Subject: Robot arm for packing bottles

Hello,

We run bottling plants and want a palletizing robot arm on a pedestal, with a bottle gripper. It lifts filled bottles off a conveyor and sets them into crates, which our people now do by hand. We need 3,000 arms a year. Pedestals and grippers are ordered plant by plant, in small lots.

The arm must carry 165 kg, tool included, because some plants will hang heavier tools on it. The load's centre may lie 250 mm in front of the tool face and 200 mm off its axis. Reach is 2,655 mm from the arm's upright axis to the wrist, with stations on every side. Half a turn, fully loaded at full stretch, may take 3 s. Placing must repeat within ±0.5 mm. The tool mostly hangs level, but must tip 20° any way over crates up to 1.4 m above the floor.

The gripper takes 18 bottles of 1.5 kg at once, six rows of three, 80 mm apart. No bottle may fall if power or air fails, and the control must know that the gripper has air.

The tool face follows ISO 9409-1-125-6-M10. The arm's foot sits 900 mm above the floor, to suit our guards. The pedestal's feet must fit a floor plate of 1,000 by 800 mm, and everything together may weigh 1,600 kg. We supply the control cabinet, with 400 V servo outputs and 24 V, and air at 3 bar through an 8 mm hose.

The halls are wet with spills. The arm works two shifts, mostly at half stretch. A fitter must be able to change any motor without taking the arm apart.

The arm alone should cost no more than 25,000 euros to make. Our machine works will build it. It has few welders, enough for stands but not for arms, and tooling must pay for itself within a year's orders.

Regards

The designer's answer:

**What 165 kg at full stretch asks**

1. **Load cases.** The load weighs 165 × 9.81 = 1,620 N. The flange lies 215 mm beyond the wrist centre, so the load's centre can be √(465² + 200²) = 506 mm from it.
   - Elbow: the wrist centre is √(1,280² + 225²) = 1,300 mm away. That makes 1,620 N × 1.81 m = 2,930 N m, plus about 1,400 N m for the upper arm's own weight: 4,300 N m.
   - Shoulder: about 10,100 N m at full stretch.
   - The arm's own weights are estimates, to be checked by weighing.

2. **Six turning joints on one column.** A gantry covering 2,655 mm on every side needs a frame over 5 m square, and the floor plate is 1,000 × 800 mm. A four-axis arm with levelling rods is cheaper, but it can't tip the tool. Six joints can. The links give 312 + 1,075 × sin 76° + 1,300 = 2,655 mm.

**Holding up the shoulder**

3. **Springs take part of the load.** A drive for 10,100 N m would be about twice the size of the one chosen, which is rated 5,150 N m. A counterweight 0.6 m behind the joint would have to supply the other 4,950 N m: 840 kg, which breaks the mass limit. Three nested springs in a swinging case pull on a pin 230 mm behind the shoulder instead. Upright, their line passes through the joint and has no lever. At 76° they give 25.8 kN × 228 mm = 5,900 N m.

4. **The worst lean is about 30°, not 76°.** There the load is 7,300 N m and the springs give only 14.2 kN × 164 mm = 2,300 N m. The drive holds 5,000 N m.

**Torque, joint by joint**

5. **Two motor sizes for six joints.** Three 30 N m and three 12 N m servo motors, all with brakes, keep purchasing and spares cheap. Cycloidal reducers carry the joints on their own bearings and have little play, which the ±0.5 mm needs. Ratings take 80% efficiency or the reducer's limit, whichever is lower.
   - Waist: about 3,200 kg m² must reach 110°/s in 1.36 s to make the half turn in 3 s. That takes 4,500 N m; the peak is 7,800.
   - Shoulder: needs 5,000 N m; 30 × 215 × 0.8 gives 5,160, rated as 5,150.
   - Elbow: needs 4,300 N m; 30 × 193 × 0.8 gives 4,600.
   - Roll and bend: 1,620 N × 0.506 m plus the hand's weight is about 870 N m; both reducers are rated 1,000.
   - Twist: 1,620 N × 0.2 m = 320 N m; the reducer is rated 490.

**Driving the wrist from the elbow**

6. **Wrist motors sit at the elbow.** At the wrist, 35 kg of motors would add about 430 N m to the elbow's load. The shafts saved would give back about a third, so nearly all of the elbow's spare 300 N m would be gone. The motors would also put 130 mm wide bodies beside the crates. Three concentric shafts run through the forearm instead: a 55 mm tube, a 35 mm tube and a 19 mm bar. The bar turns at 220 / 6 × 57 = 2,090 rpm; its whirling speed is estimated at 3,260.

7. **Each motor leaves with its pinion or coupling half.** The wrist pinions are 82.5 mm across and pass 110 mm bores. The waist pinion's 80 mm bearing passes a 114 mm bore. A joint has to be propped first, because its brake is in the motor. At the shoulder a prop from below isn't enough: without load the arm weighs in with only 10,100 − 1,620 × 2.85 = 5,500 N m at 76°, and the springs' 5,900 can throw it up. So a ratchet strap rated for 10 kN, which isn't in the model yet, must come with each arm, and the service manual must call for it as well as the prop. It is passed under the cables, which it would otherwise crush, and drawn tight round the lower arm just below the elbow, between the elbow and its stop buffer, where the arm is slimmest and the loop can't slip, and runs down to the pedestal's low rail. Its line passes 0.7 m from the joint, so even with the forearm folded back it bears only (5,900 − 5,500 + 2 × 1,400) / 0.7 = 4,600 N.

**A full circle without tearing the cables**

8. **A tipping stop.** A fixed stop would cost the waist part of its circle. A lever on the base is tipped from one side of its notch to the other, so the buffer meets it just beyond 180° either way.

9. **Cables through the middle.** They rise through an 88 mm tube in the hollow waist reducer. A loose loop in the base takes some of the twist, and the free length up the axis takes the rest. Beyond it they are sleeved and clamped, and those for elbow, wrist and tool run inside the lower arm between two windows. The tool's lines end in two sockets and an air outlet on the elbow casing. The tool's leads and hose plug in there, so this wear part changes by itself.

**Arms from patterns, stands from plate**

10. **Cast links.** Welded links would need welders the works doesn't have, and dies are hard to pay back in a year on parts this large. Cored sand castings in iron bring hubs, ribs and bosses in one piece; the lower arm's walls are about 13 mm. The forearm is cast aluminium, since its weight loads elbow, shoulder and waist. Near its elbow end the load's bending stress is only about 12 MPa; sand-cast A356 endures about 55.

11. **Pedestal and gripper need no patterns.** The pedestal is welded from box tube and plate. The gripper is mostly aluminium plate, cut and milled.

**Keeping hold of 18 bottles**

12. **Air holds, current releases.** Each cup swells a sleeve round a bottle's neck. The valve is open without current, so a power cut leaves the cups filled. A non-return valve keeps the air in if the supply fails, and a switch reports pressure above 2.5 bar.

**Making**

- Base, turret, lower arm, balancer case, cover and piston, elbow casing, fork and wrist housing: sand-cast iron, then machined. They need draft, 3 to 5 mm of stock on machined faces and, where they are hollow, openings for the cores.
- Forearm: sand-cast A356 round one core, turned at both ends.
- Gears: 16MnCr5, hobbed, case-hardened and ground.
- Shafts and most pins: turned from 42CrMo4.
- Springs: coiled, ends ground, shot-peened.
- Lids, panels and brackets: laser-cut, some bent.
- Pedestal: sawn and welded; the base's seat is milled afterwards, so that welding can't distort it.
- Bought: motors, reducers, mitre gears, bearings, seals, connectors, valve and cups.

**Assembly**

1. Weld, mill, paint and anchor the pedestal; dowel and bolt on the base.
2. Bolt the waist reducer under the turret, lower both on to the base, and fit the cable tube and waist motor.
3. Fit the shoulder reducer, lower arm and shoulder motor.
4. Close the balancer in a press against 11 kN, and pin it with the arm upright. For this its rod must be drawn out 15 mm; the puller is still to be designed.
5. Build the elbow casing with forearm and shafts, bolt it to the lower arm, and add its motors one by one.
6. Add the fork, the hand, their gears and lids.
7. Lay the cables, fit the gripper, grease, and set the joints' zeros with pins in the gauge holes.

**Check against the brief**

- 165 kg at the stated offsets: not yet shown. The drives' torque suffices by calculation, but on estimated weights the shoulder has only 3% to spare and the elbow 7%. The weights must be worked out before release; if they grow, these joints need larger drives. The reducers' own bearings must be checked against their moment ratings, then tested.
- Reach 2,655 mm: met, at 76° lean.
- Stations on every side: met, ±180°.
- Half turn in 3 s: 2.4 s by calculation; to be tested.
- ±0.5 mm: to be tested.
- Tip 20° at 1.4 m: within the joints' ranges. With 300 mm bottles held clear of the crate the forearm rises up to about 6°, so the bend joint needs 116° of its 125°. The room between the forearm and the gripper's valve and hose is then small; it must be worked out in the model, and valve or hose moved if they touch, then tested.
- 18 bottles at 80 mm: met, with 18 cups in six rows of three. Whether each holds 1.5 kg at 3 bar while the arm moves must be settled with the cups' maker and tested.
- Bottles held, air reported: provided for; how long the cups hold without supply is to be tested.
- Tool face and 900 mm foot height: met.
- Floor plate: met, the feet cover 880 × 700 mm.
- 1,600 kg: met on estimate, 1,420 kg.
- Wet halls: gear rooms have lip seals and O-rings; to be tested. The motors' protection class must still be fixed.
- Two shifts: not shown. Motor heating and the life of reducers and bearings must be calculated from the real cycle, then tested. The main motors give 30 N m without pause only up to about 1,750 rpm.
- Cabinet and air: 400 V motors, 24 V valve and 8 mm inlet suit them. The brakes need 90 V DC and the encoders 5 V, which the brief doesn't offer: the buyer must be asked for both, or for the 5 V alone if 24 V brakes are ordered.
- Motor change: met for all six, at the shoulder with prop and strap, though the wrist motors have only 1 to 2 mm to their neighbours as they slide out.
- 25,000 euros, and tooling paid back within a year: not costed; offers for patterns, castings, motors and reducers must settle both. Cast links, shared motors and one reducer size for roll and bend lower the cost.

Weak spots:

- The springs have little fatigue margin, about 1.1 by estimate, if every stroke runs to 76°. At half stretch it is larger. Their life must be worked out with the spring maker; if it falls short, they need more coils and a longer case. If the outer spring breaks at 76°, up to 12.4 of the 25.8 kN goes and about 7,000 N m hangs on the shoulder. A brake for the motor's own 30 N m would hold only 30 × 215 = 6,450 N m. It takes 1.3 × 7,000 / 215 = 42 N m, where the 1.3 covers the estimated weights, so the three large motors, which stay alike, are ordered with brakes that hold 45 N m. Whether these fit into the motors' 225 mm or make them longer must still be agreed with the supplier.
- A full-speed crash into the waist stop bends its pin, which must then be renewed.
- The tool's leads bend tighter than usual when the flange is turned past about 130°. Their loop must grow, or the joint's ±360° shrink.
- The reducers' flanges only come near catalogue sizes and must be agreed with their supplier.

design.py (build123d, millimetres) builds the pieces and their assembly, and ends with product, the parts list, where each made piece names the folder of its shop programs. Its other words: bodies: what moves as one, the first standing still; joins: how the copies of a body hold; joints: a tree, each at 0 in the pose drawn; after: joints that move first; stops: copies that meet at the end of a range; loops: pins that close a linkage; couples: gears, screws, belts and cables; followers: pushed along until they touch; springs: their two ends; cables: drawn only; order: each copy with the way it comes from, and how far; show: about six seconds of the product at work; stands: false if it is held, hung or bolted down; mounted: what a wall, door or bench holds; pushed: stays until it is moved on; yearly: how many are made in a year; spec: the ratings, loads, sizes and flows of such a product; drives: what moves each axis; tools: tool points with their payload; harnesses: wires and cables with their ends, holds and runs, cut to length. Part 1 of 5:

FILE: design.py
"""Six-axis handling robot, 165 kg payload and 2655 mm reach, on a pedestal and with a bottle gripper.

In the frame of each link x points forward, y to the robot's left and z up.
"""
import math
from collections import namedtuple
from functools import cache

from build123d import *


def facing(way, x=0, y=0, z=0, turn=0):
    """The plane through a point that looks along "+x", "-y" and so on, turned about its normal."""
    normal = Vector(*(int(way[0] + "1") * (axis == way[1]) for axis in "xyz"))
    across = Vector(0, 1, 0) if way[1] == "x" else Vector(1, 0, 0)
    return Plane((x, y, z), across.rotate(Axis((0, 0, 0), normal), turn), normal)


def flipped(plane):
    return Plane(plane.origin, plane.x_dir, -plane.z_dir)


def polar(radius, angle):
    return radius * math.cos(math.radians(angle)), radius * math.sin(math.radians(angle))


def circle_of(diameter, count, start=0):
    return [polar(diameter / 2, start + 360 * k / count) for k in range(count)]


def groups_of(diameter, groups, count, step, start=0):
    """Screws in groups, as they stand between the crankshafts of a reducer."""
    return [polar(diameter / 2, start + 360 * g / groups + step * (k - (count - 1) / 2)) for g in range(groups) for k in range(count)]


def corners_of(u, v):
    return [(u, v), (-u, v), (-u, -v), (u, -v)]


def oblong(u0, u1, v0, v1, r):
    """A rectangle with round corners, as the circles that its outline runs round."""
    return [(u1 - r, v1 - r, r), (u0 + r, v1 - r, r), (u0 + r, v0 + r, r), (u1 - r, v0 + r, r)]


def inset(circles, by):
    return [(u, v, r - by) for u, v, r in circles]


def on_rim(circles, wall, *angles):
    """Points on the middle of a wall, by their angles on each circle of its outline."""
    return [(u + du, v + dv) for (u, v, r), row in zip(circles, angles) for du, dv in (polar(r - wall / 2, angle) for angle in row)]


def from_behind(points):
    """The same points for a plane that looks the other way."""
    return [(u, -v) for u, v in points]


def mirrored(circles):
    """The same outline for a plane that looks the other way."""
    return [(u, -v, r) for u, v, r in circles[::-1]]


# Machined features. Each stands on a plane that looks out of the metal, toward the tool.
# A round cut above the plane. open: the hole that is there; boss: a spigot left standing; sealed: it has the long lead-in that an O-ring or a drafted floor needs
Seat = namedtuple("Seat", "on d height open fit boss sealed", defaults=(0, False, 0, False))
Flat = namedtuple("Flat", "on length width height r", defaults=(10,))  # oblong cut above the plane
Slot = namedtuple("Slot", "on length width height")  # close slot with round ends, above the plane
Land = namedtuple("Land", "on circles height")  # cut above the plane, within a belt laid round circles
Groove = namedtuple("Groove", "on d width bore")  # groove or recess in a bore, above the plane
# sink: counterbore (d, height) above the plane; pointed: the drill's point is drawn
Holes = namedtuple("Holes", "on points d depth thread thread_depth sink reamed pointed", defaults=(0, 0, None, False, False))
Round = namedtuple("Round", "outside inside", defaults=((),))  # steps (diameter, end) along z from 0
Shaft = namedtuple("Shaft", "start steps bore keys clips", defaults=((),))  # steps (diameter, end), key seats (diameter, middle), circlip grooves (diameter, start)
Key = namedtuple("Key", "width height length shaft_depth hub_depth")
Gear = namedtuple("Gear", "module teeth width")
Mitre = namedtuple("Mitre", "module teeth toe bore hub back")  # toe: pitch radius at the small end; back: mounting distance
Bearing = namedtuple("Bearing", "bore d width")
Motor = namedtuple("Motor", "side length flange pilot circle screw shaft shaft_length end_screw")
Reducer = namedtuple("Reducer", "flange pilot carrier length front back case_screw case_points out_screw out_points bore ratio face_ring ways", defaults=(0, ()))

# Standards
PITCH = {4: 0.7, 5: 0.8, 6: 1, 8: 1.25, 10: 1.5, 12: 1.75, 16: 2, 20: 2.5}  # ISO 261
CLEARANCE = {4: 4.5, 5: 5.5, 6: 6.6, 8: 9, 10: 11, 12: 13.5, 16: 17.5, 20: 22}  # ISO 273
HEAD = {4: (7, 3), 5: (8.5, 4), 6: (10, 5), 8: (13, 6), 10: (16, 8), 12: (18, 10), 16: (24, 14), 20: (30, 17)}  # ISO 4762: head, socket
KEYS = {17: Key(5, 5, 14, 3, 2.3), 20: Key(6, 6, 14, 3.5, 2.8), 24: Key(8, 7, 24, 4, 3.3), 35: Key(10, 8, 54, 5, 3.3),  # DIN 6885-1, by shaft
        30: Key(8, 5, 18, 3.1, 2), 50: Key(8, 5, 18, 3.1, 2)}  # DIN 6885-3, low keys for the tubes
BEARINGS = {"6824": Bearing(120, 150, 16), "6911": Bearing(55, 80, 13), "6808": Bearing(40, 52, 7), "6010": Bearing(50, 80, 16), "6006": Bearing(30, 55, 13),
            "6003": Bearing(17, 35, 10), "6903": Bearing(17, 30, 7), "6000": Bearing(10, 26, 8), "3306": Bearing(30, 72, 30.2), "3205": Bearing(25, 52, 20.6),
            "6204": Bearing(20, 47, 14), "6205": Bearing(25, 52, 15), "6304": Bearing(20, 52, 15), "3002": Bearing(15, 32, 13)}  # ISO 15
CIRCLIPS = {52: (55, 2, 6.7), 72: (75, 2.5, 7.8), 80: (83.5, 2.5, 8.5)}  # DIN 472, by bore: groove, thickness, height of the lugs
SHAFT_CLIPS = {20: (19, 1.2, 2.6), 25: (23.9, 1.2, 3), 30: (28.6, 1.5, 3.5)}  # DIN 471, by shaft: groove, thickness, width
SHIMS, SHIM_T = {17: 24, 30: 42}, 0.5  # DIN 988, by shaft; each pack is chosen for 0.1 of backlash
O_CORD, O_GROOVE = 3, (2.4, 4)  # O-rings on the reducers' pilots: cord; groove depth and width
FACE_CORD, FACE_GROOVE = 2, (1.6, 2.7)  # the same for O-rings between faces
STOCK, DRAFT, BLEND, LEAD_IN = 3, 1.5, 6, 0.5
LEADS = {False: (LEAD_IN, 45), True: (2.5, 30)}  # length and angle of a seat's lead-in: plain, and for an O-ring
PRESS, BEARING_FIT, HUB_FIT, PLAY, SEAT_PLAY = 0.02, 0.01, 0.04, 0.1, 0.08
FLOAT = 0.02  # play of the outer ring at a shaft's free end, which slides as the shaft warms
HUB_PROUD = 1  # a pinion's hub is longer than its seat on the motor's shaft, so that the end washer clamps it to the shoulder
SLOT_PLAY, SLOT_ROOM = 0.02, 1  # of a second dowel: across its slot, and along it
EDGE_BREAK = 0.3  # of cut edges that a hand meets, by the chamfer mill or by tumbling; it isn't drawn
PLUG_D, PLUG_SPOT = 14, 18  # head of a grease plug, and the machined face that it seals on
DRAIN, DRAIN_D, DRAIN_SPOT = 16, 22, 26  # thread, head and machined face of the main reducers' drain plugs


def clear(on, points, screw, depth, sink=0):
    return Holes(on, points, CLEARANCE[screw], depth, sink=(2 * (HEAD[screw][0] // 2) + 2, sink) if sink else None)


def tapped(on, points, screw, through=0, depth=0):
    """Blind threads are two diameters deep, unless a depth is given."""
    depth = depth or 2 * screw
    return Holes(on, points, round(screw - PITCH[screw], 1), through or depth + 2 * PITCH[screw], screw, through or depth)


def dowel_seats(on, points, d, depth):
    """A reamed hole that locates a plate, and a slot in line with it that only clocks it, so that the dowels' distance may scatter"""
    (u0, v0), (u1, v1) = points
    in_line = on.location * Pos(u1, v1, -depth) * Rot(0, 0, math.degrees(math.atan2(v1 - v0, u1 - u0)))
    return {"dowel_hole": Holes(on, [(u0, v0)], d, depth, reamed=True), "dowel_slot": Slot(Plane(in_line), d + SLOT_ROOM, d + SLOT_PLAY, depth)}


def round_about(on, radius, angle, height=0):
    """The plane that looks outward from a plane's normal, at an angle from its x."""
    return Plane(on.location * Rot(0, 0, angle) * facing("+x", radius, 0, height).location)


def gauge_hole(*where):
    """Each joint has one on either side. They stand parallel at its zero, where a two-pin gauge enters both to master the axis"""
    return Holes(round_about(*where), [(0, 0)], 6, 12, reamed=True, pointed=True)


def ring_recess(on, bore, cored):
    return Seat(on.offset(-FACE_GROOVE[0]), bore + 2 * FACE_GROOVE[1], FACE_GROOVE[0], cored)


def motor_mount(name, on, motor, depth, cored):
    """A motor's seat, with the recess for its O-ring and four blind threads, which let no grease past the ring."""
    return {f"{name}_recess": ring_recess(on, motor.pilot, cored),
            f"{name}_seat": Seat(on.offset(-depth), motor.pilot + SEAT_PLAY, depth - FACE_GROOVE[0], cored, True),
            f"{name}_screws": tapped(on, circle_of(motor.circle, 4, 45), motor.screw, depth=motor.screw + 5)}


def circlip_groove(on, bore):
    return Groove(on, CIRCLIPS[bore][0], CIRCLIPS[bore][1] + 0.15, bore)


def reducer_seat(face, reducer, depth, cored):
    return Seat(face.offset(-depth), reducer.pilot + SEAT_PLAY, depth, cored, True, sealed=True)


def tip_d(gear):
    return gear.module * (gear.teeth + 2)


def centres(a, b):
    return a.module * (a.teeth + b.teeth) / 2


PEDESTAL_H = 900
SHOULDER_X, SHOULDER_Z, ARM_L, ELBOW_RISE, FOREARM_L, WRIST_L = 312, 670, 1075, 225, 1280, 215
HEADING, LEAN, DIP = 90, 52, 40
ROLLED, BEND = 180, DIP - 90

# Bought drives
# The reducers have the ratings of their classes, but their flanges and bolt circles only come near a catalogue's
MAIN_MOTOR = Motor(side=174, length=225, flange=22, pilot=114.3, circle=200, screw=12, shaft=35, shaft_length=70, end_screw=10)
WRIST_MOTOR = Motor(side=130, length=175, flange=14, pilot=110, circle=145, screw=8, shaft=24, shaft_length=40, end_screw=8)
MOTOR_PILOT_H, POWER_SOCKET_BACK, SOCKET_H = 5, 28, 14
ENCODER_D, ENCODER_H, ENCODER_RIM, ENCODER_SCREWS, ENCODER_SOCKET_Z = 92, 50, 6, circle_of(106, 4, 45), 28
# Grease goes in on the input side, passes through the carrier (ways: the openings at its three crankshafts) and leaves by a plug on the output side
WAY_D = 20
WAIST = Reducer(440, 380, 330, 125, 78, 111, 16, circle_of(412, 12, 15), 16, groups_of(270, 3, 5, 16), ((204, 3), (138, 125)), 35.6, 215, circle_of(180, 3, 60))
SHOULDER = Reducer(370, 310, 270, 140, 60, 90, 12, circle_of(342, 24, 7.5), 16, groups_of(220, 3, 5, 16), ((160, 3), (36.2, 85), (60, 140)), 215, 170, circle_of(136, 3, 60))
ELBOW = Reducer(325, 270, 230, 115, 45, 70, 12, circle_of(298, 16, 11.25), 16, groups_of(180, 3, 4, 20), ((130, 3), (36.2, 60), (60, 115)), 192.75, 140, circle_of(106, 3, 60))
ROLL = Reducer(204, 166, 154, 85, 22, 44, 8, circle_of(185, 12, 15), 12, groups_of(130, 2, 3, 19, 90), ((55 - BEARING_FIT, 13), (48, 30), (58.2, 85)), 41, 84)
BENDER = Reducer(204, 166, 118, 80, 52, 68, 8, circle_of(185, 12, 15), 10, groups_of(96, 2, 5, 24, 90), ((0, 6), (33, 26), (44, 58), (52, 80)), 41, 109)
TWIST = Reducer(160, 120, 100, 62, 26, 49, 8, circle_of(141, 8, 22.5), 10, circle_of(60, 8, 22.5), ((0, 20), (29, 62)), 57)
TWIST_OUTLET = tapped(facing("-z"), [(0, 0)], 8, through=TWIST.bore[0][1])  # reached through the tool flange's bore
INPUT_GEAR = Round(((36, 50), (56, 120)), ((11, 60), (35, 120)))

# Overrun stops of waist, shoulder and elbow: one pin with a buffer, met one to three degrees past each end of the range and renewed after a crash
STOP_D, STOP_DEPTH, BUFFER_D, BUFFER_BORE, BUFFER_L = 40, 45, 76, 44, 34
STOP_PIN = Round(((56, 4), (BUFFER_BORE, 4 + BUFFER_L), (STOP_D + HUB_FIT, 4 + BUFFER_L + STOP_DEPTH - 1)))
BUFFER = Round(((BUFFER_D, BUFFER_L),), ((BUFFER_BORE, BUFFER_L),))
# The waist's sleeve lies along the lever's flank, and cushions an overrun at teaching speed. At full speed and reach (5 kJ) the pin, of soft steel, bends over
# in its free neck by 60 degrees at 4.8 kN m. That holds the blow on lever and base to about 100 kN; the pin is then drawn and renewed
WAIST_STOP_DEPTH, WAIST_STOP_NECK = 50, 46
WAIST_STOP_PIN = Round(((49, 4), (BUFFER_BORE + 1, 4 + BUFFER_L), (STOP_D + HUB_FIT, 4 + BUFFER_L + WAIST_STOP_NECK + WAIST_STOP_DEPTH)))


def stop_seat(on, pad, depth=STOP_DEPTH):
    return {"stop_pad": Seat(on, pad, STOCK + 5), "stop_seat": Seat(on.offset(-depth), STOP_D, depth, 0, True)}


# Pedestal
TOP_X, TOP_Y, TOP_T, TOP_STOCK = (-345, 455), 310, 23.5, 1.5  # the seat for the base is milled after welding
LEG, LEG_WALL, LEG_R, LEG_IN, RAIL, LOW_RAIL_Z = 100, 6, 8, 10, 80, 220
PAD, PAD_T, PAD_HOLES = 200, 15, corners_of(76, 76)  # for M16 floor anchors
HAND_HOLE_D = 320  # gives a key the way to the screws inside the base
HATCH_D, HATCH_T, HATCH_SCREWS, WEEP_D = 370, 2, circle_of(346, 4, 45), 8  # closes the hand hole, and lets water out
LEG_X = (TOP_X[0] + LEG_IN + LEG / 2, TOP_X[1] - LEG_IN - LEG / 2)
LEG_Y, LEG_L = TOP_Y - LEG_IN - LEG / 2, PEDESTAL_H - TOP_T - PAD_T
LONG_RAIL_L, CROSS_RAIL_L = LEG_X[1] - LEG_X[0] - LEG, 2 * LEG_Y - LEG

# Base
FOOT, FOOT_T = oblong(-300, 300, -270, 270, 30), 40
BASE_BODY = [(205, 92, 50), (112, 205, 50), (-112, 205, 50), (-205, 92, 50), (-205, -92, 50), (-112, -205, 50), (112, -205, 50), (205, -92, 50)]
BASE_H, BASE_WALL, BASE_ROOF_Z, WAIST_Z, RECESS = 250, 22, 165, 197, 8
# The pad under the roof keeps its full thickness out to the rim of the reducer's carrier, and runs out in a taper toward the walls
ROOF_PAD, ROOF_FACE_D = [(0, 0), (168, 0), (170, 5, 3), (255, 20), (0, 20)], 346
TUNNEL_Y, TUNNEL_H, PANEL_X, PANEL_Z = 140, 205, -400, 104
FOOT_HOLES = corners_of(268, 190) + corners_of(215, 238)
FOOT_DOWELS, FOOT_DOWEL, SLING_HOLES = corners_of(170, 246)[::2], (16, 50), corners_of(264, 236)  # the robot is lifted by four M20 eyebolts
# The waist turns a full circle, so its stop is a lever that the buffer tips from one side of a notch to the other
LEVER_ON, LEVER_L, LEVER_NECK, LEVER_W, LEVER_T, LEVER_SWING = facing("+x", 256, 0, 85), 220, 192, 56, 25, 22
LEVER_PAD, LEVER_PAD_H = oblong(200, 290, -150, 150, 12), 240
PIVOT_D, PIVOT_THREAD, PIVOT_L, PIVOT_BOSS = 20, 16, 40, oblong(196, 250, -26, 26, 12)
PIVOT_SUNK = PIVOT_L - LEVER_T - 2 * PLAY  # the screw's shoulder stands in the base, so that its thread isn't bent
PANEL_ON = facing("-x", PANEL_X, 0, PANEL_Z)
PANEL_W, PANEL_H, PANEL_T, PANEL_SCREWS = 260, 180, 6, corners_of(122, 50) + corners_of(60, 82)
PANEL_MOUTH = oblong(-110, 110, -70, 70, 15)
SOCKET_U, SOCKET_V, SOCKET_CUT, SOCKET_SCREWS = (-62, 10), 0, (35, 112), corners_of(16, 65)  # size 24B bulkhead housings
AIR_INLET, INLET_THREAD, INLET_L, INLET_BACK, EARTH_POINT = (75, 30), 16, 42, 17, (75, -35)
BATTERY_ON, BATTERY_BOX, BATTERY_SCREWS = facing("+z", -325, 0, TUNNEL_H + 2), (84, 140, 44), [(0, 78), (0, -78)]
TUBE_D, TUBE_SCREWS = 100, circle_of(122, 4, 45)
CABLE_TUBE = Round(((140, 8), (TUBE_D, 241)), ((88, 241),))
WAIST_TURN = -100  # where the waist motor stands round the axis
WAIST_ON = facing("+z", z=WAIST_Z, turn=WAIST_TURN)
BASE_ROOF = flipped(WAIST_ON.offset(BASE_ROOF_Z - WAIST_Z))
STAY_ON, STAY_SCREWS = facing("-z", -106, -48, BASE_ROOF_Z), [(18, 0), (-18, 0)]  # carries the first cable clamp
STAY_L, STAY_FOOT, STAY_DROP, STAY_CLAMP = (-84, 32), (-30, 14), 128, (-64, 100)
DRAIN_ON, DRAIN_R = facing("+y", 0, 248, 181), 92  # the waist's old grease leaves under the reducer, by a drilling in a rib of the roof
BASE_CUTS = dict(
    sole=Flat(facing("-z", -50), 740, 580, 2 * STOCK),
    roof=Seat(BASE_ROOF, ROOF_FACE_D, STOCK + 1, 90),
    tube_recess=ring_recess(BASE_ROOF, TUBE_D, 94),
    tube_seat=Seat(BASE_ROOF.offset(BASE_ROOF_Z - WAIST_Z - STOCK - 1), TUBE_D + PLAY, WAIST_Z - BASE_ROOF_Z + STOCK + 1 - FACE_GROOVE[0], 94, True),
    carrier_screws=clear(BASE_ROOF, WAIST.out_points, WAIST.out_screw, WAIST_Z - BASE_ROOF_Z + STOCK),
    tube_screws=tapped(BASE_ROOF, TUBE_SCREWS, 6),
    stay_screws=tapped(STAY_ON, STAY_SCREWS, 6),
    carrier_seat=Seat(WAIST_ON, WAIST.carrier + SEAT_PLAY, RECESS, 90, True),
    drain_way=Holes(facing("+z", z=WAIST_Z), [(0, DRAIN_R)], 12, WAIST_Z - DRAIN_ON.origin.Z),
    drain=tapped(DRAIN_ON, [(0, 0)], DRAIN, depth=18)._replace(depth=DRAIN_ON.origin.Y - DRAIN_R + 9, sink=(DRAIN_SPOT, 3)),
    foot_screws=clear(facing("+z", z=FOOT_T - 2), FOOT_HOLES, 20, FOOT_T - 2, sink=3),
    **dowel_seats(facing("-z"), from_behind(FOOT_DOWELS), FOOT_DOWEL[0], FOOT_T),
    **{f"sling_pad_{k}": Seat(facing("+z", x, y, FOOT_T - 2), 42, STOCK) for k, (x, y) in enumerate(SLING_HOLES, 1)},
    sling_thread=tapped(facing("+z", z=FOOT_T - 2), SLING_HOLES, 20, through=FOOT_T - 2),
    **{f"notch_{k}": Flat(Plane(LEVER_ON.location * Rot(0, 0, share * LEVER_SWING) * Pos(0, 84)), LEVER_W + 2 * PLAY, 232, 34) for k, share in enumerate((-1, -1 / 3, 1 / 3, 1), 1)},
    pivot_thread=tapped(LEVER_ON.offset(-PIVOT_SUNK), [(0, 0)], PIVOT_THREAD, depth=30)._replace(sink=(PIVOT_D, PIVOT_SUNK)),
    waist_gauge=gauge_hole(Plane.XY, 250, 90, 220),
    battery_pad=Flat(BATTERY_ON, 100, 190, STOCK),
    battery_screws=tapped(BATTERY_ON, BATTERY_SCREWS, 5),
    battery_lead=Holes(BATTERY_ON, [(0, 0)], 16, 36),
    panel_face=Flat(PANEL_ON, 320, 240, 2 * STOCK),
    panel_screws=tapped(PANEL_ON, PANEL_SCREWS, 6))

# Waist gears
WAIST_PINION, WAIST_WHEEL = Gear(2.5, 28, 30), Gear(2.5, 112, 24)
WAIST_MOTOR_AT, WAIST_MOTOR_Z = polar(centres(WAIST_PINION, WAIST_WHEEL), WAIST_TURN), 520
WAIST_PINION_Z, WAIST_WHEEL_Z, SUN_Z, SUN_BEARING_Z, PINION_BEARING_Z = 328, 331, 260, 362, 377
WAIST_PINION_BLANK = Round(((tip_d(WAIST_PINION), WAIST_PINION.width), (62, PINION_BEARING_Z - WAIST_PINION_Z), (55 + BEARING_FIT, 63), (54, 182)),
                           ((44, 122 - HUB_PROUD), (MAIN_MOTOR.shaft, 182)))
WAIST_WHEEL_BLANK = Round(((tip_d(WAIST_WHEEL), WAIST_WHEEL.width),), ((170, 4), (128, 15), (240, WAIST_WHEEL.width)))
SUN = Round(((137.8, 63), (170 - PRESS, 75), (126, 102), (120 + BEARING_FIT, 118)), ((106, 118),))
SUN_SCREWS = circle_of(150, 6)

# Balancer
TRUNNION_X, BALANCER_Y, CRANK_R = -300, 122, 230
# The bore is left as cast: the piston keeps 8 from its wall and 15 from its floor. A hole in the floor lets the core rest on a print at both ends
CASE_BACK, CASE_FRONT, CASE_BORE, CASE_MOUTH, CASE_FLOOR, CASE_FLAT = -177, 298, 252, 248, 15, 156
CORE_HOLE_D = 60
CASE_OUTLINE = [(0, CASE_BACK), (136, CASE_BACK, 36), (142, 178, 50), (152, 210, 30), (154, CASE_FRONT + STOCK), (0, CASE_FRONT + STOCK)]
LAND_R = (152, 156)
COVER_T, COVER_D, COVER_SPIGOT, COVER_SCREWS = 18, 302, 254, circle_of(276, 8, 22.5)
ROD_D, ROD_THREAD, ROD_PITCH, PIN_D = 50, 35, 1.5, 40
ROD = Round(((ROD_THREAD, 46), (ROD_D - 0.08, 443), (ROD_THREAD, 478)))  # 50 f7 with its chrome
EYE_D, EYE_W, EYE_SHANK, EYE_SHANK_D, EYE_THREAD_L, EYE_RING = 94, 35, 85, 49, 38, Bearing(PIN_D, 53, 28)  # rod end GIHR-K 40
EYE_SPACER = Round(((46, 12),), ((PIN_D + PLAY, 12),))
SPRING_SPIGOTS, SPRING_STEP = (196, 154, 120), 5  # each spring has a step of its own on the piston and on the cover
NUT_D, NUT_H, NUT_SEAT = 54, 22, 25  # lock nut KMT 7, sunk in the piston
PISTON_R, PISTON_RIM, PISTON_T, PISTON_H = 118, 19, 27, 47
PISTON_OUTLINE = [(0, PISTON_RIM - 2), (28, PISTON_RIM - 2, 4), (30, 0, 2), (97, 0, 6), (PISTON_R + 2, PISTON_RIM), (PISTON_R + 1.5, PISTON_T + STOCK, 2),
                  (64, PISTON_T + 3 * SPRING_STEP, 2), (62, PISTON_H + STOCK, 2), (0, PISTON_H + STOCK)]


def spring_seats(on, outside):
    """Three steps, from the inner spring's down to the outer spring's, which lies on the plane."""
    return {f"spring_seat_{k + 1}": Seat(on.offset(k * SPRING_STEP), spigot + 60 if k else outside, 2 * SPRING_STEP, boss=spigot) for k, spigot in list(enumerate(SPRING_SPIGOTS))[::-1]}


PISTON_CUTS = dict(
    hub_face=Seat(facing("+z", z=PISTON_H), 132, STOCK),
    **spring_seats(facing("+z", z=PISTON_T), 270),
    rim=Seat(facing("+z", z=PISTON_RIM - STOCK), 2 * PISTON_R + 40, PISTON_T - PISTON_RIM + STOCK, boss=2 * PISTON_R),
    nut_seat=Seat(facing("-z", z=NUT_SEAT), 66, NUT_SEAT),
    bore=Seat(facing("-z", z=PISTON_H + STOCK + 1), ROD_THREAD + 2 * PLAY, PISTON_H + STOCK + 1 - NUT_SEAT, 0, True))
BUSH, WIPER, GUIDE_Z = Bearing(ROD_D, 55, 40), Bearing(ROD_D, 60, 7), (172, 282)  # two wrapped bushes ISO 3547 and a wiper in the cover's hub
BUSHES_Z = (GUIDE_Z[0] + 1, GUIDE_Z[1] - WIPER.width - BUSH.width - 1)
# Outside diameter, wire, active coils, free length and hand; the middle one is wound the other way, so that the coils can't catch each other
# Together they have 68 N/mm, and pull 11 kN with the arm upright and 26 kN, 5,900 N m at the shoulder, when it leans fully forward
SPRINGS = {"outer": (240, 21, 5.75, 585, "right"), "middle": (190, 17, 7, 560, "left"), "inner": (148, 13, 9, 560, "right")}
# HK 4020 and its sealing ring. Grease from a nipple in the pin comes in behind the needles, and the old grease lifts the ring's lip
NEEDLES, NEEDLE_SEAL = Bearing(PIN_D, 47, 20), Bearing(PIN_D, 47, 4)
NEEDLE_DEPTH = NEEDLES.width + NEEDLE_SEAL.width + LEAD_IN
CAP_D, CAP_T, CAP_SCREWS = 90, 8, circle_of(70, 4, 45)
BRACKET_IN, BRACKET_T, TRUNNION_FACE = 161, 30, 193  # from the balancer's middle
TRUNNION_PIN = Round(((CAP_D, CAP_T), (50 - PRESS, CAP_T + TRUNNION_FACE - CASE_FLAT - 0.3), (PIN_D - 0.04, CAP_T + TRUNNION_FACE - CASE_FLAT + NEEDLE_DEPTH - 1)))
ROD_PIN_L = 144
ROD_PIN = Round(((CAP_D, CAP_T), (PIN_D - PRESS, CAP_T + ROD_PIN_L)))
CASE_TOP = facing("+z", z=CASE_FRONT)
CASE_EYE_ON = facing("-x", -150, 0, 100)  # for an eyebolt over the centre of gravity
CASE_SIDES = [facing(way, y=side * CASE_FLAT) for way, side in (("+y", 1), ("-y", -1))]
CASE_CUTS = dict(
    vents=Holes(facing("-z", z=CASE_BACK), circle_of(170, 4, 45), 7, CASE_FLOOR),
    sling_thread=tapped(CASE_EYE_ON, [(0, 0)], 12, through=28),
    mouth=Seat(CASE_TOP, 320, STOCK, 240),
    spigot_seat=Seat(CASE_TOP.offset(-8), COVER_SPIGOT, 8, CASE_MOUTH, True),
    cover_screws=tapped(CASE_TOP, COVER_SCREWS, 12),
    **{f"pad_{k}": Seat(on, 80, STOCK) for k, on in enumerate(CASE_SIDES)},
    **{f"bearing_seat_{k}": Seat(on.offset(-NEEDLE_DEPTH), NEEDLES.d - PRESS, NEEDLE_DEPTH, 0, True) for k, on in enumerate(CASE_SIDES)})
COVER_OUTLINE = [(24, GUIDE_Z[0]), (46, GUIDE_Z[0], 5), (52, 255, 20), (60, 276, 4), (124, CASE_FRONT - 8, 4), (COVER_D / 2 + 0.5, CASE_FRONT - 8),
                 (COVER_D / 2, CASE_FRONT + COVER_T + 2, 3), (45, CASE_FRONT + COVER_T + 2, 5), (42, GUIDE_Z[1] + STOCK, 3), (24, GUIDE_Z[1] + STOCK)]
COVER_CUTS = dict(
    wiper_face=Seat(facing("+z", z=GUIDE_Z[1]), 76, STOCK + 1, 44),
    wiper_seat=Seat(facing("+z", z=GUIDE_Z[1] - WIPER.width), WIPER.d, WIPER.width, 48, True),
    bush_seat=Seat(facing("+z", z=GUIDE_Z[0] - 0.5), BUSH.d, GUIDE_Z[1] - GUIDE_Z[0] - WIPER.width + 0.5, 48, True),
    screws=clear(CASE_TOP.offset(COVER_T), COVER_SCREWS, 12, COVER_T + 8, sink=3),
    **spring_seats(flipped(CASE_TOP).offset(5), 330),
    flange_face=Seat(flipped(CASE_TOP), 330, 5, fit=True, boss=COVER_SPIGOT - 2 * PLAY))


def balancer_reach(lean):
    """From the trunnion to the rod's pin: forward and up."""
    back, up = polar(CRANK_R, lean)
    return SHOULDER_X - back - TRUNNION_X, up


EYE_Z = math.hypot(*balancer_reach(LEAN))
ROD_Z = EYE_Z - EYE_SHANK - ROD.outside[1][1]
PISTON_Z = ROD_Z + ROD.outside[0][1] - PISTON_H
SPRING_Z = PISTON_Z + PISTON_T
SPRING_L = CASE_FRONT - 5 - SPRING_Z

# Cable clamps DIN 3015-1, groups 3 and 1: bore, height of the bore's middle, screw spacing, height over the cover plate
MAIN_CLAMP, ARM_CLAMP, HOSE_CLAMP, CLAMP_L, HOSE_TURN = (25, 18, 33, 39), (21.3, 18, 33, 39), (12, 13, 20, 29), 30, 40


def clamp_screws(clamp):
    return [(0, clamp[2] / 2), (0, -clamp[2] / 2)]


# Turret
TURRET_Z, RING_D, TABLE_Z, DECK_Z, BOSS_Z = WAIST_Z + WAIST.back, 460, (352, 392), 365, 408
TABLE = [(300, -10, 30), (95, 281, 30), (-195, 281, 30), (-175, 0, 125), (-90, -185, 90), (70, -185, 90), (295, -118, 30)]
CHEEK, CHEEK_W, CHEEK_WALL = [(SHOULDER_X, SHOULDER_Z, 226), (125, 392, 36), (305, 392, 36)], 150, 20
SHOULDER_Y, SHOULDER_MOTOR_Y, SHROUD_Y, MOTOR_WALL = 100, -70, 44, 26
LEFT_BRACKET = [(112, 384, 16), (72, 540, 22), (0, 560, 40), (TRUNNION_X, SHOULDER_Z, 60), (-305, 470, -55), (-207, 384, 16)]
RIGHT_BRACKET = [(90, 380, 14), (90, 680, 14), (-100, 775, 40), (-240, 785, 30), (TRUNNION_X, SHOULDER_Z, 60), (-305, 470, -55), (-205, 380, 20)]
TOWER = 184
SHOULDER_ON = facing("-y", SHOULDER_X, SHOULDER_Y, SHOULDER_Z)
CHEEK_FACE, TURRET_SOLE = flipped(SHOULDER_ON.offset(SHOULDER.back)), flipped(WAIST_ON.offset(WAIST.back))
WAIST_MOTOR_ON = facing("+z", *WAIST_MOTOR_AT, WAIST_MOTOR_Z, turn=-90)
SHOULDER_MOTOR_ON = facing("-y", SHOULDER_X, SHOULDER_MOTOR_Y, SHOULDER_Z, turn=-90)
TRUNNIONS = [facing(way, TRUNNION_X, BALANCER_Y + side * TRUNNION_FACE, SHOULDER_Z) for way, side in (("+y", 1), ("-y", -1))]
SHOULDER_STOP_ON, WAIST_STOP_ON = facing("+y", SHOULDER_X - 8, SHROUD_Y + 8, SHOULDER_Z - 238), facing("-z", -272, 0, 348)
TURRET_EYES_ON = [facing("+z", SHOULDER_X, -14, SHOULDER_Z + 226), facing("+z", -235, BALANCER_Y - BRACKET_IN - BRACKET_T / 2, 815)]  # for eyebolts
GUIDE_ON, GUIDE_SCREWS = facing("+y", 82, BALANCER_Y + TRUNNION_FACE, 478), [(0, 26), (0, -26)]
GUIDE_L, GUIDE_H, GUIDE_LIP, GUIDE_CLAMP_X, SHEET_T = (-16, 26, 130), 96, 62, 110, 6
DECK_CLAMP_ON = facing("+z", 66, 125, 425, turn=65)
WEB_T, WEB_HOLE_ON, WEB_HOLE_D, GROMMET_BORE = 24, facing("+y", 162, 0, 438), 76, 15  # cable way through the cheek
GAUGE_R, GAUGE_ANGLE, GAUGE_Y, GAUGE_PAD = 225, 45, 14, 22  # a flat boss on the shoulder housing's cone, where the gauge hole's drill starts square
SUN_RELIEF_D, SUN_RELIEF = 142, 3  # only the outer ring of the sun gear's bearing meets the turret; the inner ring and the gear turn clear of floor and seal
SUN_TOP_Z = SUN_BEARING_Z + BEARINGS["6824"].width
# A lid closes the cable tube's mouth, and its gland grips the harness on the waist axis
MOUTH_D, MOUTH_LID_R, MOUTH_LID_T, MOUTH_SCREWS = 96, (78, 54), 4, [polar(69, a) for a in (-20, 90, 200)]
GLAND_THREAD, GLAND_BACK, GLAND_H, GLAND_GRIP, GLAND_BORE = 63, 13, 32, 16, 25
TURRET_CUTS = dict(
    sole=Seat(TURRET_SOLE, RING_D + 4, STOCK, 360),
    waist_seat=reducer_seat(TURRET_SOLE, WAIST, 15, WAIST.pilot - 2 * STOCK),
    sun_face=Seat(facing("-z", z=SUN_BEARING_Z), 190, STOCK, 110),
    sun_seat=Seat(facing("-z", z=SUN_TOP_Z), BEARINGS["6824"].d + FLOAT, SUN_TOP_Z - SUN_BEARING_Z, 110, True),
    sun_relief=Seat(facing("-z", z=SUN_TOP_Z + SUN_RELIEF), SUN_RELIEF_D, SUN_RELIEF, 110),
    waist_screws=tapped(TURRET_SOLE, WAIST.case_points, WAIST.case_screw),
    seal_seat=Seat(facing("-z", z=SUN_TOP_Z + SUN_RELIEF + 12), 125, 12, 110, True),
    mouth_screws=tapped(facing("+z", z=BOSS_Z), MOUTH_SCREWS, 5),
    clamp_pad=Flat(DECK_CLAMP_ON, 44, 88, STOCK),
    clamp_screws=tapped(DECK_CLAMP_ON, clamp_screws(ARM_CLAMP), 6),
    tower_face=Flat(facing("+z", WAIST_MOTOR_AT[0], WAIST_MOTOR_AT[1] - 50, WAIST_MOTOR_Z, turn=180), TOWER + 44, TOWER + 108, STOCK, 32),
    **motor_mount("tower", WAIST_MOTOR_ON, MAIN_MOTOR, 33, 106),
    pinion_seat=Seat(facing("+z", *WAIST_MOTOR_AT, PINION_BEARING_Z - 3), BEARINGS["6911"].d + FLOAT, TABLE_Z[1] - PINION_BEARING_Z + 3, 74, True),
    waist_grease=tapped(facing("+z", z=386), [(-110, 110), (-150, 30)], 8, through=22)._replace(sink=(20, 8)),
    cheek_face=Seat(CHEEK_FACE, SHOULDER.flange + 2, STOCK, 290),
    **{f"waist_{title}": cut for title, cut in stop_seat(WAIST_STOP_ON, BUFFER_D + 4, WAIST_STOP_DEPTH).items()},
    **{f"shoulder_{title}": cut for title, cut in stop_seat(SHOULDER_STOP_ON, BUFFER_D + 4).items()},
    shoulder_seat=reducer_seat(CHEEK_FACE, SHOULDER, 15, SHOULDER.pilot - 8),
    shoulder_screws=tapped(CHEEK_FACE, SHOULDER.case_points, SHOULDER.case_screw),
    **{f"sling_thread_{k}": tapped(on, [(0, 0)], 12) for k, on in enumerate(TURRET_EYES_ON, 1)},
    waist_gauge=gauge_hole(Plane.XY, RING_D / 2, 90, 325),
    shoulder_gauge=gauge_hole(SHOULDER_ON, GAUGE_R, -GAUGE_ANGLE, SHOULDER_Y - GAUGE_Y),
    motor_face=Seat(SHOULDER_MOTOR_ON, 260, STOCK + 1, 100),
    **motor_mount("motor", SHOULDER_MOTOR_ON, MAIN_MOTOR, 8, 106),
    shoulder_grease=tapped(SHOULDER_MOTOR_ON, [(-112, 0), (0, 112)], 8, through=MOTOR_WALL),
    **{f"trunnion_face_{k}": Seat(on, 116, STOCK, 40) for k, on in enumerate(TRUNNIONS)},
    **{f"trunnion_seat_{k}": Seat(on.offset(-34), 50, 34, 44, True) for k, on in enumerate(TRUNNIONS)},
    **{f"trunnion_screws_{k}": tapped(on, CAP_SCREWS, 8) for k, on in enumerate(TRUNNIONS)},
    guide_pad=Flat(GUIDE_ON, 50, 100, STOCK),
    guide_screws=tapped(GUIDE_ON, GUIDE_SCREWS, 8))

# Lower arm. Rows: along the arm, back, front, inner side, outer side.
# Below the knuckle the cast inner side keeps 4 from the heads of the elbow's case screws, which sweep past it
ARM_ROWS = [(0, -176, 178, 66, 215), (75, -146, 179, 64, 216), (150, -92, 181, 60, 217), (225, -36, 193, 51, 228), (300, -4, 211, 45, 243), (375, 7, 229, 44, 256),
            (450, 9, 240, 50, 267), (525, 6, 243, 72, 273), (600, 2, 241, 94, 276), (675, -4, 236, 112, 277), (750, -10, 230, 130, 278), (825, -19, 223, 154, 278),
            (900, -42, 212, 182, 278), (975, -88, 193, 193, 278), (1050, -136, 165, 191, 278), (1125, -134, 130, 191, 278)]
ARM_PARTING, ARM_WALL, ARM_CORNER = 200, 13, 28
HUB_D, HUB_Y, HUB_FLOOR_Y, HUB_POCKET_D = 372, (58, 220), 135, 316
KNUCKLE_D, KNUCKLE_Y, KNUCKLE_FLOOR_Y, KNUCKLE_POCKET_D, ELBOW_Y = 312, (186, 282), 245, 250, 215
RIB_T, RIB_BOSS_D, HUB_HOLE_D, LUG_R, SLOT_W = 18, 84, 40, 56, 54
LUG = [(-CRANK_R, 0, LUG_R), (-142, -66, 24), (-74, 112, 28)]
STOP_ANGLE, STOP_R = 4, 38  # the forward stop lug
ELBOW_STOP_AT = polar(212, -80)
ELBOW_STOP_ON = facing("-y", ELBOW_STOP_AT[0], 158, ARM_L + ELBOW_STOP_AT[1])
WINDOW_R = 14  # the two cable windows are oblongs that follow the arm's curve
ARM_WINDOWS = [[(u, v, WINDOW_R) for u, v in corners] for corners in (((118, 428), (82, 435), (64, 337), (100, 330)), ((152, 780), (108, 784), (92, 630), (136, 626)))]
ARM_CLAMPS_ON = [facing("+y", 80, 251, 265, turn=-90), facing("+y", 112, 291, 845, turn=-90)]
HUB_ON, KNUCKLE_ON = facing("-y", y=SHOULDER_Y, turn=-90), facing("-y", 0, ELBOW_Y, ARM_L, turn=-90)
LUG_ON = facing("+y", -CRANK_R, HUB_Y[1] + 2)
ARM_CUTS = dict(
    hub_seat=Seat(HUB_ON, SHOULDER.carrier + SEAT_PLAY, RECESS, 0, True),
    knuckle_seat=Seat(KNUCKLE_ON, ELBOW.carrier + SEAT_PLAY, RECESS, 0, True),
    hub_screws=clear(flipped(HUB_ON).offset(HUB_FLOOR_Y - SHOULDER_Y), SHOULDER.out_points, 16, HUB_FLOOR_Y - SHOULDER_Y, sink=3),
    knuckle_screws=clear(flipped(KNUCKLE_ON).offset(KNUCKLE_FLOOR_Y - ELBOW_Y), ELBOW.out_points, 16, KNUCKLE_FLOOR_Y - ELBOW_Y, sink=3),
    **{f"{name}_drain": tapped(facing("+y", 0, floor, z), [(0, 0)], DRAIN, through=floor - seat)._replace(sink=(DRAIN_SPOT, 3))
       for name, z, seat, floor in (("hub", 0, SHOULDER_Y, HUB_FLOOR_Y), ("knuckle", ARM_L, ELBOW_Y, KNUCKLE_FLOOR_Y))},
    gate_flat=Flat(facing("+y", 0, ARM_PARTING - 28, -HUB_D / 2 - 8), 80, 20, 50),
    lug_face=Seat(LUG_ON, 120, STOCK),
    pin_relief=Seat(flipped(LUG_ON.offset(-ROD_PIN_L)), PIN_D + 2, 20),
    pin_bore=Holes(LUG_ON, [(0, 0)], PIN_D, ROD_PIN_L + 1, reamed=True),
    cap_screws=tapped(LUG_ON, CAP_SCREWS, 8),
    **stop_seat(ELBOW_STOP_ON, BUFFER_D + 14),
    sling_thread=tapped(facing("+z", 0, 230, ARM_L + KNUCKLE_D / 2), [(0, 0)], 16),
    shoulder_gauge=gauge_hole(facing("-y", y=118), HUB_D / 2 - 1, -GAUGE_ANGLE),
    elbow_gauge=gauge_hole(facing("-y", 0, 230, ARM_L), KNUCKLE_D / 2, 135),
    **{f"clamp_pad_{k}": Flat(on, 50, 96, STOCK + 1) for k, on in enumerate(ARM_CLAMPS_ON)},
    **{f"clamp_screws_{k}": tapped(on, clamp_screws(ARM_CLAMP), 6) for k, on in enumerate(ARM_CLAMPS_ON)})

# Wrist drive at the elbow
# The pinions pass the motors' bores, so that each motor comes off by itself. Their pitch line runs at 12 m/s at most, in fluid grease NLGI 00
DRIVE_PINION, DRIVE_WHEELS = Gear(2.5, 31, 18), {"roll": Gear(2.5, 90, 18), "bend": Gear(2.5, 85, 18)}
MOTOR_ANGLES = {"roll": 209, "bend": 156}
MOTOR_SPOTS = {name: polar(centres(DRIVE_PINION, DRIVE_WHEELS[name]), angle) for name, angle in MOTOR_ANGLES.items()} | {"twist": (0, 0)}
MOTOR_X, PLATE_T, BOX_FLOOR_X, BOX_END_X, FOREARM_X, ROLL_X = 190, 20, 331, 360, 383, 1070
COUPLING_X, BEND_WHEEL_X, ROLL_WHEEL_X, ROLL_BEARINGS_X, PINION_NOSE = 213, 265, 301, (349, 944), 19
COUPLING_D, COUPLING_HUB_L, COUPLING_GAP = 40, 17, 16  # jaw coupling, size 19
# The warm motor shaft loosens its aluminium hub, which has no shoulder behind it, so a set screw bears on the key
HUB_SCREW, HUB_SCREW_L = 5, 5
HUB_THREAD = tapped(facing("+x", COUPLING_D / 2, 0, COUPLING_HUB_L / 2), [(0, 0)], HUB_SCREW, through=HUB_SCREW_L)
# Three lip seals keep the grease out of the forearm and the tubes: casing to roll shaft, roll wheel to the bend wheel's hub, bend wheel to twist shaft.
# The wheels go on with retaining compound, which closes their keyways. The roll wheel's hub is stepped down where it passes the circlip's lugs
BOX_SEAL, ROLL_WHEEL_SEAL, BEND_WHEEL_SEAL, SEAL_ROOM = Bearing(55, 72, 8), Bearing(48, 62, 8), Bearing(17, 40, 7), 10
BEND_WHEEL_BLANK = Round(((tip_d(DRIVE_WHEELS["bend"]), 18), (ROLL_WHEEL_SEAL.bore, 44.5)), (BEND_WHEEL_SEAL[1:], (35 + FLOAT, 22), (30 - HUB_FIT, 44.5)))
ROLL_WHEEL_BLANK = Round(((tip_d(DRIVE_WHEELS["roll"]), 18), (70, 42), (60, 48)), (ROLL_WHEEL_SEAL[1:], (55 + FLOAT, 25), (50 - HUB_FIT, 48)))
BEND_PINION_BLANK = Round(((tip_d(DRIVE_PINION), 18), (44, 83)), ((32, 53 - HUB_PROUD), (24, 83)))
ROLL_PINION_BLANK = Round(((40 + BEARING_FIT, 7), (44, PINION_NOSE), (tip_d(DRIVE_PINION), PINION_NOSE + 18), (44, 138)), ((32, 108 - HUB_PROUD), (24, 138)))
# The roll shaft is located by its rear bearing; the bend and twist shafts are located in the wrist, and float at the elbow. The twist shaft would whirl at 3,260 rpm, and runs at 2,090
ROLL_SHAFT = Shaft(327, ((50 + BEARING_FIT, 365), (55, ROLL_BEARINGS_X[1]), (50 + BEARING_FIT, 983)), 40, ((50, 338), (50, 972)))
BEND_SHAFT = Shaft(288, ((30 + BEARING_FIT, 324), (35, 1057), (30 + BEARING_FIT, 1099)), 21, ((30, 299), (30, 1086)), ((30, ROLL_WHEEL_X + SEAL_ROOM - 1.6), (30, ROLL_X)))
TWIST_SHAFT = Shaft(246, ((17 + BEARING_FIT, 285), (19, 1099), (17 + BEARING_FIT, 1152), (14, 1192), (10 + BEARING_FIT, 1200)), 0, ((17, 255), (17, 1144)))
SLEEVE, SLEEVE_X = Round(((21, 29.5),), ((17 + PLAY, 29.5),)), 1106  # takes the twist bevel's thrust to the bearing behind it

# Elbow casing
DRUM_D, DRUM_Y, BOX_WALL, BOX_R, LOBE_R, FOREARM_BOSS_D = 344, 70, 16, 134, 92, 204
GEARBOX = [(0, 0, BOX_R), (*MOTOR_SPOTS["bend"], LOBE_R), (*MOTOR_SPOTS["roll"], LOBE_R)]  # about the forearm's axis
GEARBOX_SCREWS = on_rim(GEARBOX, BOX_WALL, (-63, 8, 45, 82), (90, 180), (180, 270))
GEARBOX_DOWELS, PLATE_DOWEL = on_rim(GEARBOX[1:], BOX_WALL, (112,), (248,)), (8, 24)
# The neck is a closed box from the drum to the gearbox, with a window for its core
NECK, NECK_Y = [(136, -80, 28), (322, -10, 35), (329, 190, 28), (244, 190, 28), (194, 88, -22), (136, 38, 28)], (-40, 116)
NECK_WINDOW = [(190, -18, 26), (275, 5, 30)]
STOP_EARS, EAR_R, EAR_Y = (20, 79), 28, (DRUM_Y + 2, 152)  # the lugs that meet the elbow's buffer
ELBOW_ON = facing("-y", y=ELBOW_Y)
DRUM_FACE, ELBOW_MOTOR_ON = flipped(ELBOW_ON.offset(ELBOW.back)), facing("-y", y=DRUM_Y)
BOX_BACK, BOX_FRONT = facing("-x", MOTOR_X + PLATE_T, 0, ELBOW_RISE), facing("+x", FOREARM_X, 0, ELBOW_RISE)
FOREARM_SCREWS, FOREARM_GRIP, HEAD_POCKET_D, SPIGOT_D = circle_of(152, 8, 22.5), 21, 25, 120  # the heads lie in cored pockets, on spot faces cut from the front
BOX_OUTLET_D, BOX_SEAL_DEPTH = 64, BOX_SEAL.width + 2
FAN_T, FAN_HOLE_R, FAN_SCREWS = 4, 134, [polar(152, a) for a in (67.5, 112.5, 157.5, 180)]
FAN_FRONT, FAN_BACK = [(60, 84), (186, 130), (186, 346), (236, 346), (232, 371)], [(-502, -16), (-492, -141)]
FAN_CROWN = [(-3, 350), (-290, 247)]
HANGER_ON, HANGER_SCREWS = facing("+y", 295, BOX_R + 4, ELBOW_RISE), [(25, 0), (-25, 0)]
HANGER_CLAMP_ON = facing("+y", 375, HANGER_ON.origin.Y + SHEET_T, 322, turn=-130)
# The arm's own harness ends at a bracket on the gearbox, in an air outlet and two sockets; the tool's leads plug in there
OUTLET_ON, OUTLET_SCREWS, OUTLET_PAD = facing("+z", 305, MOTOR_SPOTS["bend"][0], 394), [(36, 0), (-36, 0)], (48, 18)
OUTLET_WALL_X, OUTLET_WALL_Y, OUTLET_WALL_H, OUTLET_TOE_Y, OUTLET_PORT_D = (62, 172), -40, 56, -32, INLET_THREAD + 0.5
OUTLET_FOOT = [(OUTLET_WALL_X[1], 20, 20), (142, 132, 8), (92, 132, 8), (50, 22, 20), (-50, 22, 8), (-50, -22, 8), (OUTLET_WALL_X[0], -22, 5)]
OUTLET_PORTS = {name: facing("+y", x, OUTLET_WALL_Y, 36) for name, x in (("outputs", 85), ("air", 117), ("inputs", 149))}
OUTLET_CLAMPS = [tapped(facing("+z", x, y, SHEET_T, turn=90), clamp_screws(clamp), 6, through=SHEET_T) for x, y, clamp in ((0, 0, ARM_CLAMP), (117, 114, HOSE_CLAMP))]
TOOL_SOCKET_H, TOOL_SOCKET_BACK = 14, 14

CASING_CUTS = dict(
    drum_face=Seat(DRUM_FACE, DRUM_D, STOCK, 250),
    elbow_seat=reducer_seat(DRUM_FACE, ELBOW, 15, ELBOW.pilot - 8),
    elbow_screws=tapped(DRUM_FACE, ELBOW.case_points, ELBOW.case_screw),
    hanger_pad=Flat(HANGER_ON, 110, 50, STOCK),
    hanger_screws=tapped(HANGER_ON, HANGER_SCREWS, 8, depth=13),
    motor_face=Flat(facing("-y", -42, DRUM_Y), 284, 364, STOCK),
    guard_face=Flat(facing("-y", 120, DRUM_Y, 120), 80, 70, STOCK),
    **motor_mount("motor", ELBOW_MOTOR_ON, MAIN_MOTOR, 8, 106),
    fan_screws=tapped(ELBOW_MOTOR_ON, FAN_SCREWS, 8),
    grease=tapped(ELBOW_MOTOR_ON, [(0, -110), (-110, 0)], 8, through=MOTOR_WALL),
    box_face=Land(BOX_BACK, mirrored([(38, -70, 64), (38, 70, 64), *inset(GEARBOX[1:], -4)]), 2 * STOCK),
    box_face_behind_drum=Flat(facing("+y", MOTOR_X + PLATE_T / 2, 90, ELBOW_RISE), PLATE_T, 224, BOX_R - 89),
    outlet_pad=Flat(OUTLET_ON, 120, 60, STOCK + 1),
    outlet_screws=tapped(OUTLET_ON, OUTLET_SCREWS, 8),
    screw_tips=Holes(OUTLET_ON, [(v, u) for u, v in clamp_screws(ARM_CLAMP)], 8, 2),
    bearing_seat=Seat(facing("-x", ROLL_SHAFT.steps[0][1], 0, ELBOW_RISE), 80, ROLL_SHAFT.steps[0][1] - BOX_FLOOR_X, BOX_OUTLET_D, True),
    seal_seat=Seat(facing("-x", ROLL_SHAFT.steps[0][1] + BOX_SEAL_DEPTH, 0, ELBOW_RISE), BOX_SEAL.d, BOX_SEAL_DEPTH, BOX_OUTLET_D, True),
    circlip=circlip_groove(facing("-x", ROLL_BEARINGS_X[0], 0, ELBOW_RISE), 80),
    pinion_seat=Seat(facing("-x", BOX_FLOOR_X + 9, MOTOR_SPOTS["roll"][0], ELBOW_RISE + MOTOR_SPOTS["roll"][1]), BEARINGS["6808"].d + FLOAT, 9, 0, True),
    plate_screws=tapped(BOX_BACK, from_behind(GEARBOX_SCREWS), 8),
    plate_dowels=Holes(BOX_BACK, from_behind(GEARBOX_DOWELS), PLATE_DOWEL[0], PLATE_DOWEL[1] / 2 + 1, reamed=True),
    forearm_screws=clear(BOX_FRONT, FOREARM_SCREWS, 12, FOREARM_GRIP + STOCK + 2),
    **{f"screw_head_{k}": Groove(facing("+x", FOREARM_X - FOREARM_GRIP - 2 * STOCK, u, ELBOW_RISE + v), 20, 2 * STOCK, CLEARANCE[12]) for k, (u, v) in enumerate(FOREARM_SCREWS, 1)},
    front_face=Seat(BOX_FRONT, FOREARM_BOSS_D + 12, STOCK, BOX_OUTLET_D - 2),
    spigot_seat=Seat(BOX_FRONT.offset(-5.5), SPIGOT_D, 5.5, BOX_OUTLET_D, True),
    sling_thread=tapped(round_about(facing("-y", y=110), 234.5, STOP_EARS[1]), [(0, 0)], 16),  # with the hose stalk's thread it slings the upper arm
    elbow_gauge=gauge_hole(facing("-y", y=105), DRUM_D / 2 - 1, 135))
PLATE_BACK = facing("-z")
WRIST_MOTORS_ON = {name: facing("-x", MOTOR_X, u, ELBOW_RISE + v, turn={"roll": 180, "bend": 180, "twist": -90}[name]) for name, (u, v) in MOTOR_SPOTS.items()}
PLATE_CUTS = dict(
    **{title: cut for name, (u, v) in MOTOR_SPOTS.items() for title, cut in motor_mount(name, facing("-z", u, v), WRIST_MOTOR, PLATE_T + 0.5, 104).items()},
    screws=clear(PLATE_BACK, from_behind(GEARBOX_SCREWS), 8, PLATE_T),
    **dowel_seats(PLATE_BACK, from_behind(GEARBOX_DOWELS[::-1]), PLATE_DOWEL[0], PLATE_T),  # the round hole is beside the roll pinion, which has a bearing in the casing
    grease=tapped(PLATE_BACK, [(-30, 90), (-30, -90)], 8, through=PLATE_T))

# Forearm: radius and distance from the elbow
BELL_X, BELL_R, BELL_BORE = ROLL_X - ROLL.back, 102, 158
FOREARM_OUTSIDE = [(96, FOREARM_X - 8), (96, 410, 20), (74, 462, 90), (68, 830, 120), (BELL_R + 2, 941, 70), (BELL_R + 2, BELL_X + STOCK)]
BELL_BAND = 96  # the bell is turned outside with its seats, and is held there while the root is turned
# A bulkhead in the bell carries the roll shaft's front bearing, and with a seal closes the roll reducer's grease room
BULKHEAD_X, ROLL_SEAL, BELL_GREASE_X = (928, 961), Bearing(55, 72, 8), 974
FOREARM_INSIDE = [(50, FOREARM_X - 8), (52, 420, 40), (61, 464, 60), (56, 835, 100), (80, BULKHEAD_X[0], 8), (32, BULKHEAD_X[0]), (32, BULKHEAD_X[1]),
                  (BELL_BORE / 2, BULKHEAD_X[1], 5), (BELL_BORE / 2, BELL_X + STOCK)]
FOREARM_ROOT, BELL_FACE = facing("-z", z=FOREARM_X), facing("+z", z=BELL_X)
STALK_ON, STALK = facing("+y", 0, 96, 750), Round(((16, 24), (20, 214), (16, 226)))  # holds the gripper's hose clear of the arm
FOREARM_CUTS = dict(
    bell_face=Seat(BELL_FACE, 216, STOCK, 150),
    bell_band=Seat(BELL_FACE.offset(-BELL_BAND), 216, BELL_BAND, fit=True, boss=2 * BELL_R),
    roll_seat=reducer_seat(BELL_FACE, ROLL, 15, BELL_BORE),
    bearing_seat=Seat(facing("+z", z=ROLL_BEARINGS_X[1] - 2), 80 + FLOAT, BULKHEAD_X[1] - ROLL_BEARINGS_X[1] + 2, 64, True),
    seal_seat=Seat(facing("+z", z=ROLL_BEARINGS_X[1] - 2 - ROLL_SEAL.width), ROLL_SEAL.d, ROLL_SEAL.width, 64, True),
    roll_screws=tapped(BELL_FACE, ROLL.case_points, ROLL.case_screw, depth=26),  # threads in the aluminium are three diameters deep
    stalk_face=Seat(STALK_ON, 50, STOCK),
    stalk_thread=tapped(STALK_ON, [(0, 0)], 16, depth=27),
    grease_inlet=tapped(facing("-y", 0, -BELL_R, BELL_GREASE_X), [(0, 0)], 8, through=24),
    grease_outlet=tapped(facing("+y", 0, BELL_R - 2, BELL_GREASE_X), [(0, 0)], 8, through=22)._replace(sink=(PLUG_SPOT, 3)),
    roll_gauge=gauge_hole(Plane.XY, BELL_R, 0, BELL_X - 25),
    spigot_end=Seat(FOREARM_ROOT.offset(5), 204, STOCK, 90),
    root_face=Seat(FOREARM_ROOT, 204, 5, fit=True, boss=SPIGOT_D - PLAY),
    root_screws=tapped(FOREARM_ROOT, FOREARM_SCREWS, 12, depth=37))

# Wrist
BEND_GEAR, BEND_IDLER, TWIST_GEAR = Gear(2, 36, 16), Gear(2, 39, 16), Gear(2, 28, 16)
BEND_MITRE, TWIST_MITRE = Mitre(3, 20, 22, 30, 48, 58), Mitre(2, 20, 14, 17, 30, 32)
BEND_CROSS_X, TWIST_CROSS_X = -2 * centres(BEND_GEAR, BEND_IDLER), -2 * centres(TWIST_GEAR, TWIST_GEAR)
ROOT_X, ROOT_T, ROOT_D, ROOT_LIP = ROLL_X - FOREARM_L, 20, 168, 4
# The fork's mould and core box part on the plane of the roll and bend axes: draft, stock at the parting, length of the prints
FORK_DRAFT, FORK_STOCK, FORK_PRINT = 1.1, 5, 36
WIDE_Y, SLIM_Y, WIDE_FLOOR_Y, SLIM_FLOOR_Y = (42, 136), (-46, -98), 98, -78
BENDER_Y, BEND_GEAR_Y, TWIST_GEAR_Y, WIDE_BEARING_Y, SLIM_BEARING_Y = 34, 118, -80, 62, -52
WIDE_CHEEK = [(0, 0, 117), (-119, 73, -20), (BEND_CROSS_X, 0, 54), (-119, -73, -20)]
WIDE_FOOT = [(0, 0, 104), (-106, 70, -20), (BEND_CROSS_X, 0, 55.5), (-106, -70, -20)]  # the cheek draws in where the hand swings past it
SLIM_CHEEK = [(0, 0, 54), (TWIST_CROSS_X, 0, 46)]
BARREL_R, CHEEK_RIM, LID_T, LID_DOWEL = 48, 13, 8, (5, 16)
BARREL = [(TWIST_CROSS_X, 0, 42), (BEND_CROSS_X, 0, BARREL_R), (ROOT_X + 50, 0, BARREL_R)]
WIDE_LID_SCREWS, WIDE_DOWELS = on_rim(WIDE_CHEEK[::2], CHEEK_RIM, range(-132, 133, 44), (110, 180, 250)), on_rim(WIDE_CHEEK[::2], CHEEK_RIM, (-22,), (145,))
SLIM_LID_SCREWS, SLIM_DOWELS = on_rim(SLIM_CHEEK, CHEEK_RIM, (-85, 0, 85), (95, 180, 265)), on_rim(SLIM_CHEEK, CHEEK_RIM, (-42,), (138,))
WIDE_FACE, SLIM_FACE, ROOT_FACE = facing("+y", y=WIDE_Y[1]), facing("-y", y=SLIM_Y[1]), facing("-x", ROOT_X)
BENDER_ON = facing("+y", y=BENDER_Y)
BENDER_FACE = BENDER_ON.offset(BENDER.front)
WIDE_BEARING_ON = facing("+y", BEND_CROSS_X, WIDE_BEARING_Y)
SLIM_BEARINGS_ON = [facing("-y", x, SLIM_BEARING_Y) for x in (TWIST_CROSS_X, 0)]
# A lip seal closes the slim cheek's grease room where the twist shaft leaves it for the hand. It goes in on the shaft, pushed home by the bearing's outer ring
CHEEK_SEAL = Bearing(32, 47, 6)
CHEEK_CORES = (47, CHEEK_SEAL.d - 2 * STOCK)
NOSE_X = TWIST_SHAFT.steps[-1][1] - FOREARM_L
# The bearings behind the bevels hold the bend and twist shafts toward the elbow. Toward the hand both rest on the nose bearing,
# whose outer ring stands on a pack of shims DIN 988, chosen for 0.05 of end play
NOSE_SHIM = Bearing(19, BEARINGS["6000"].d, 1)
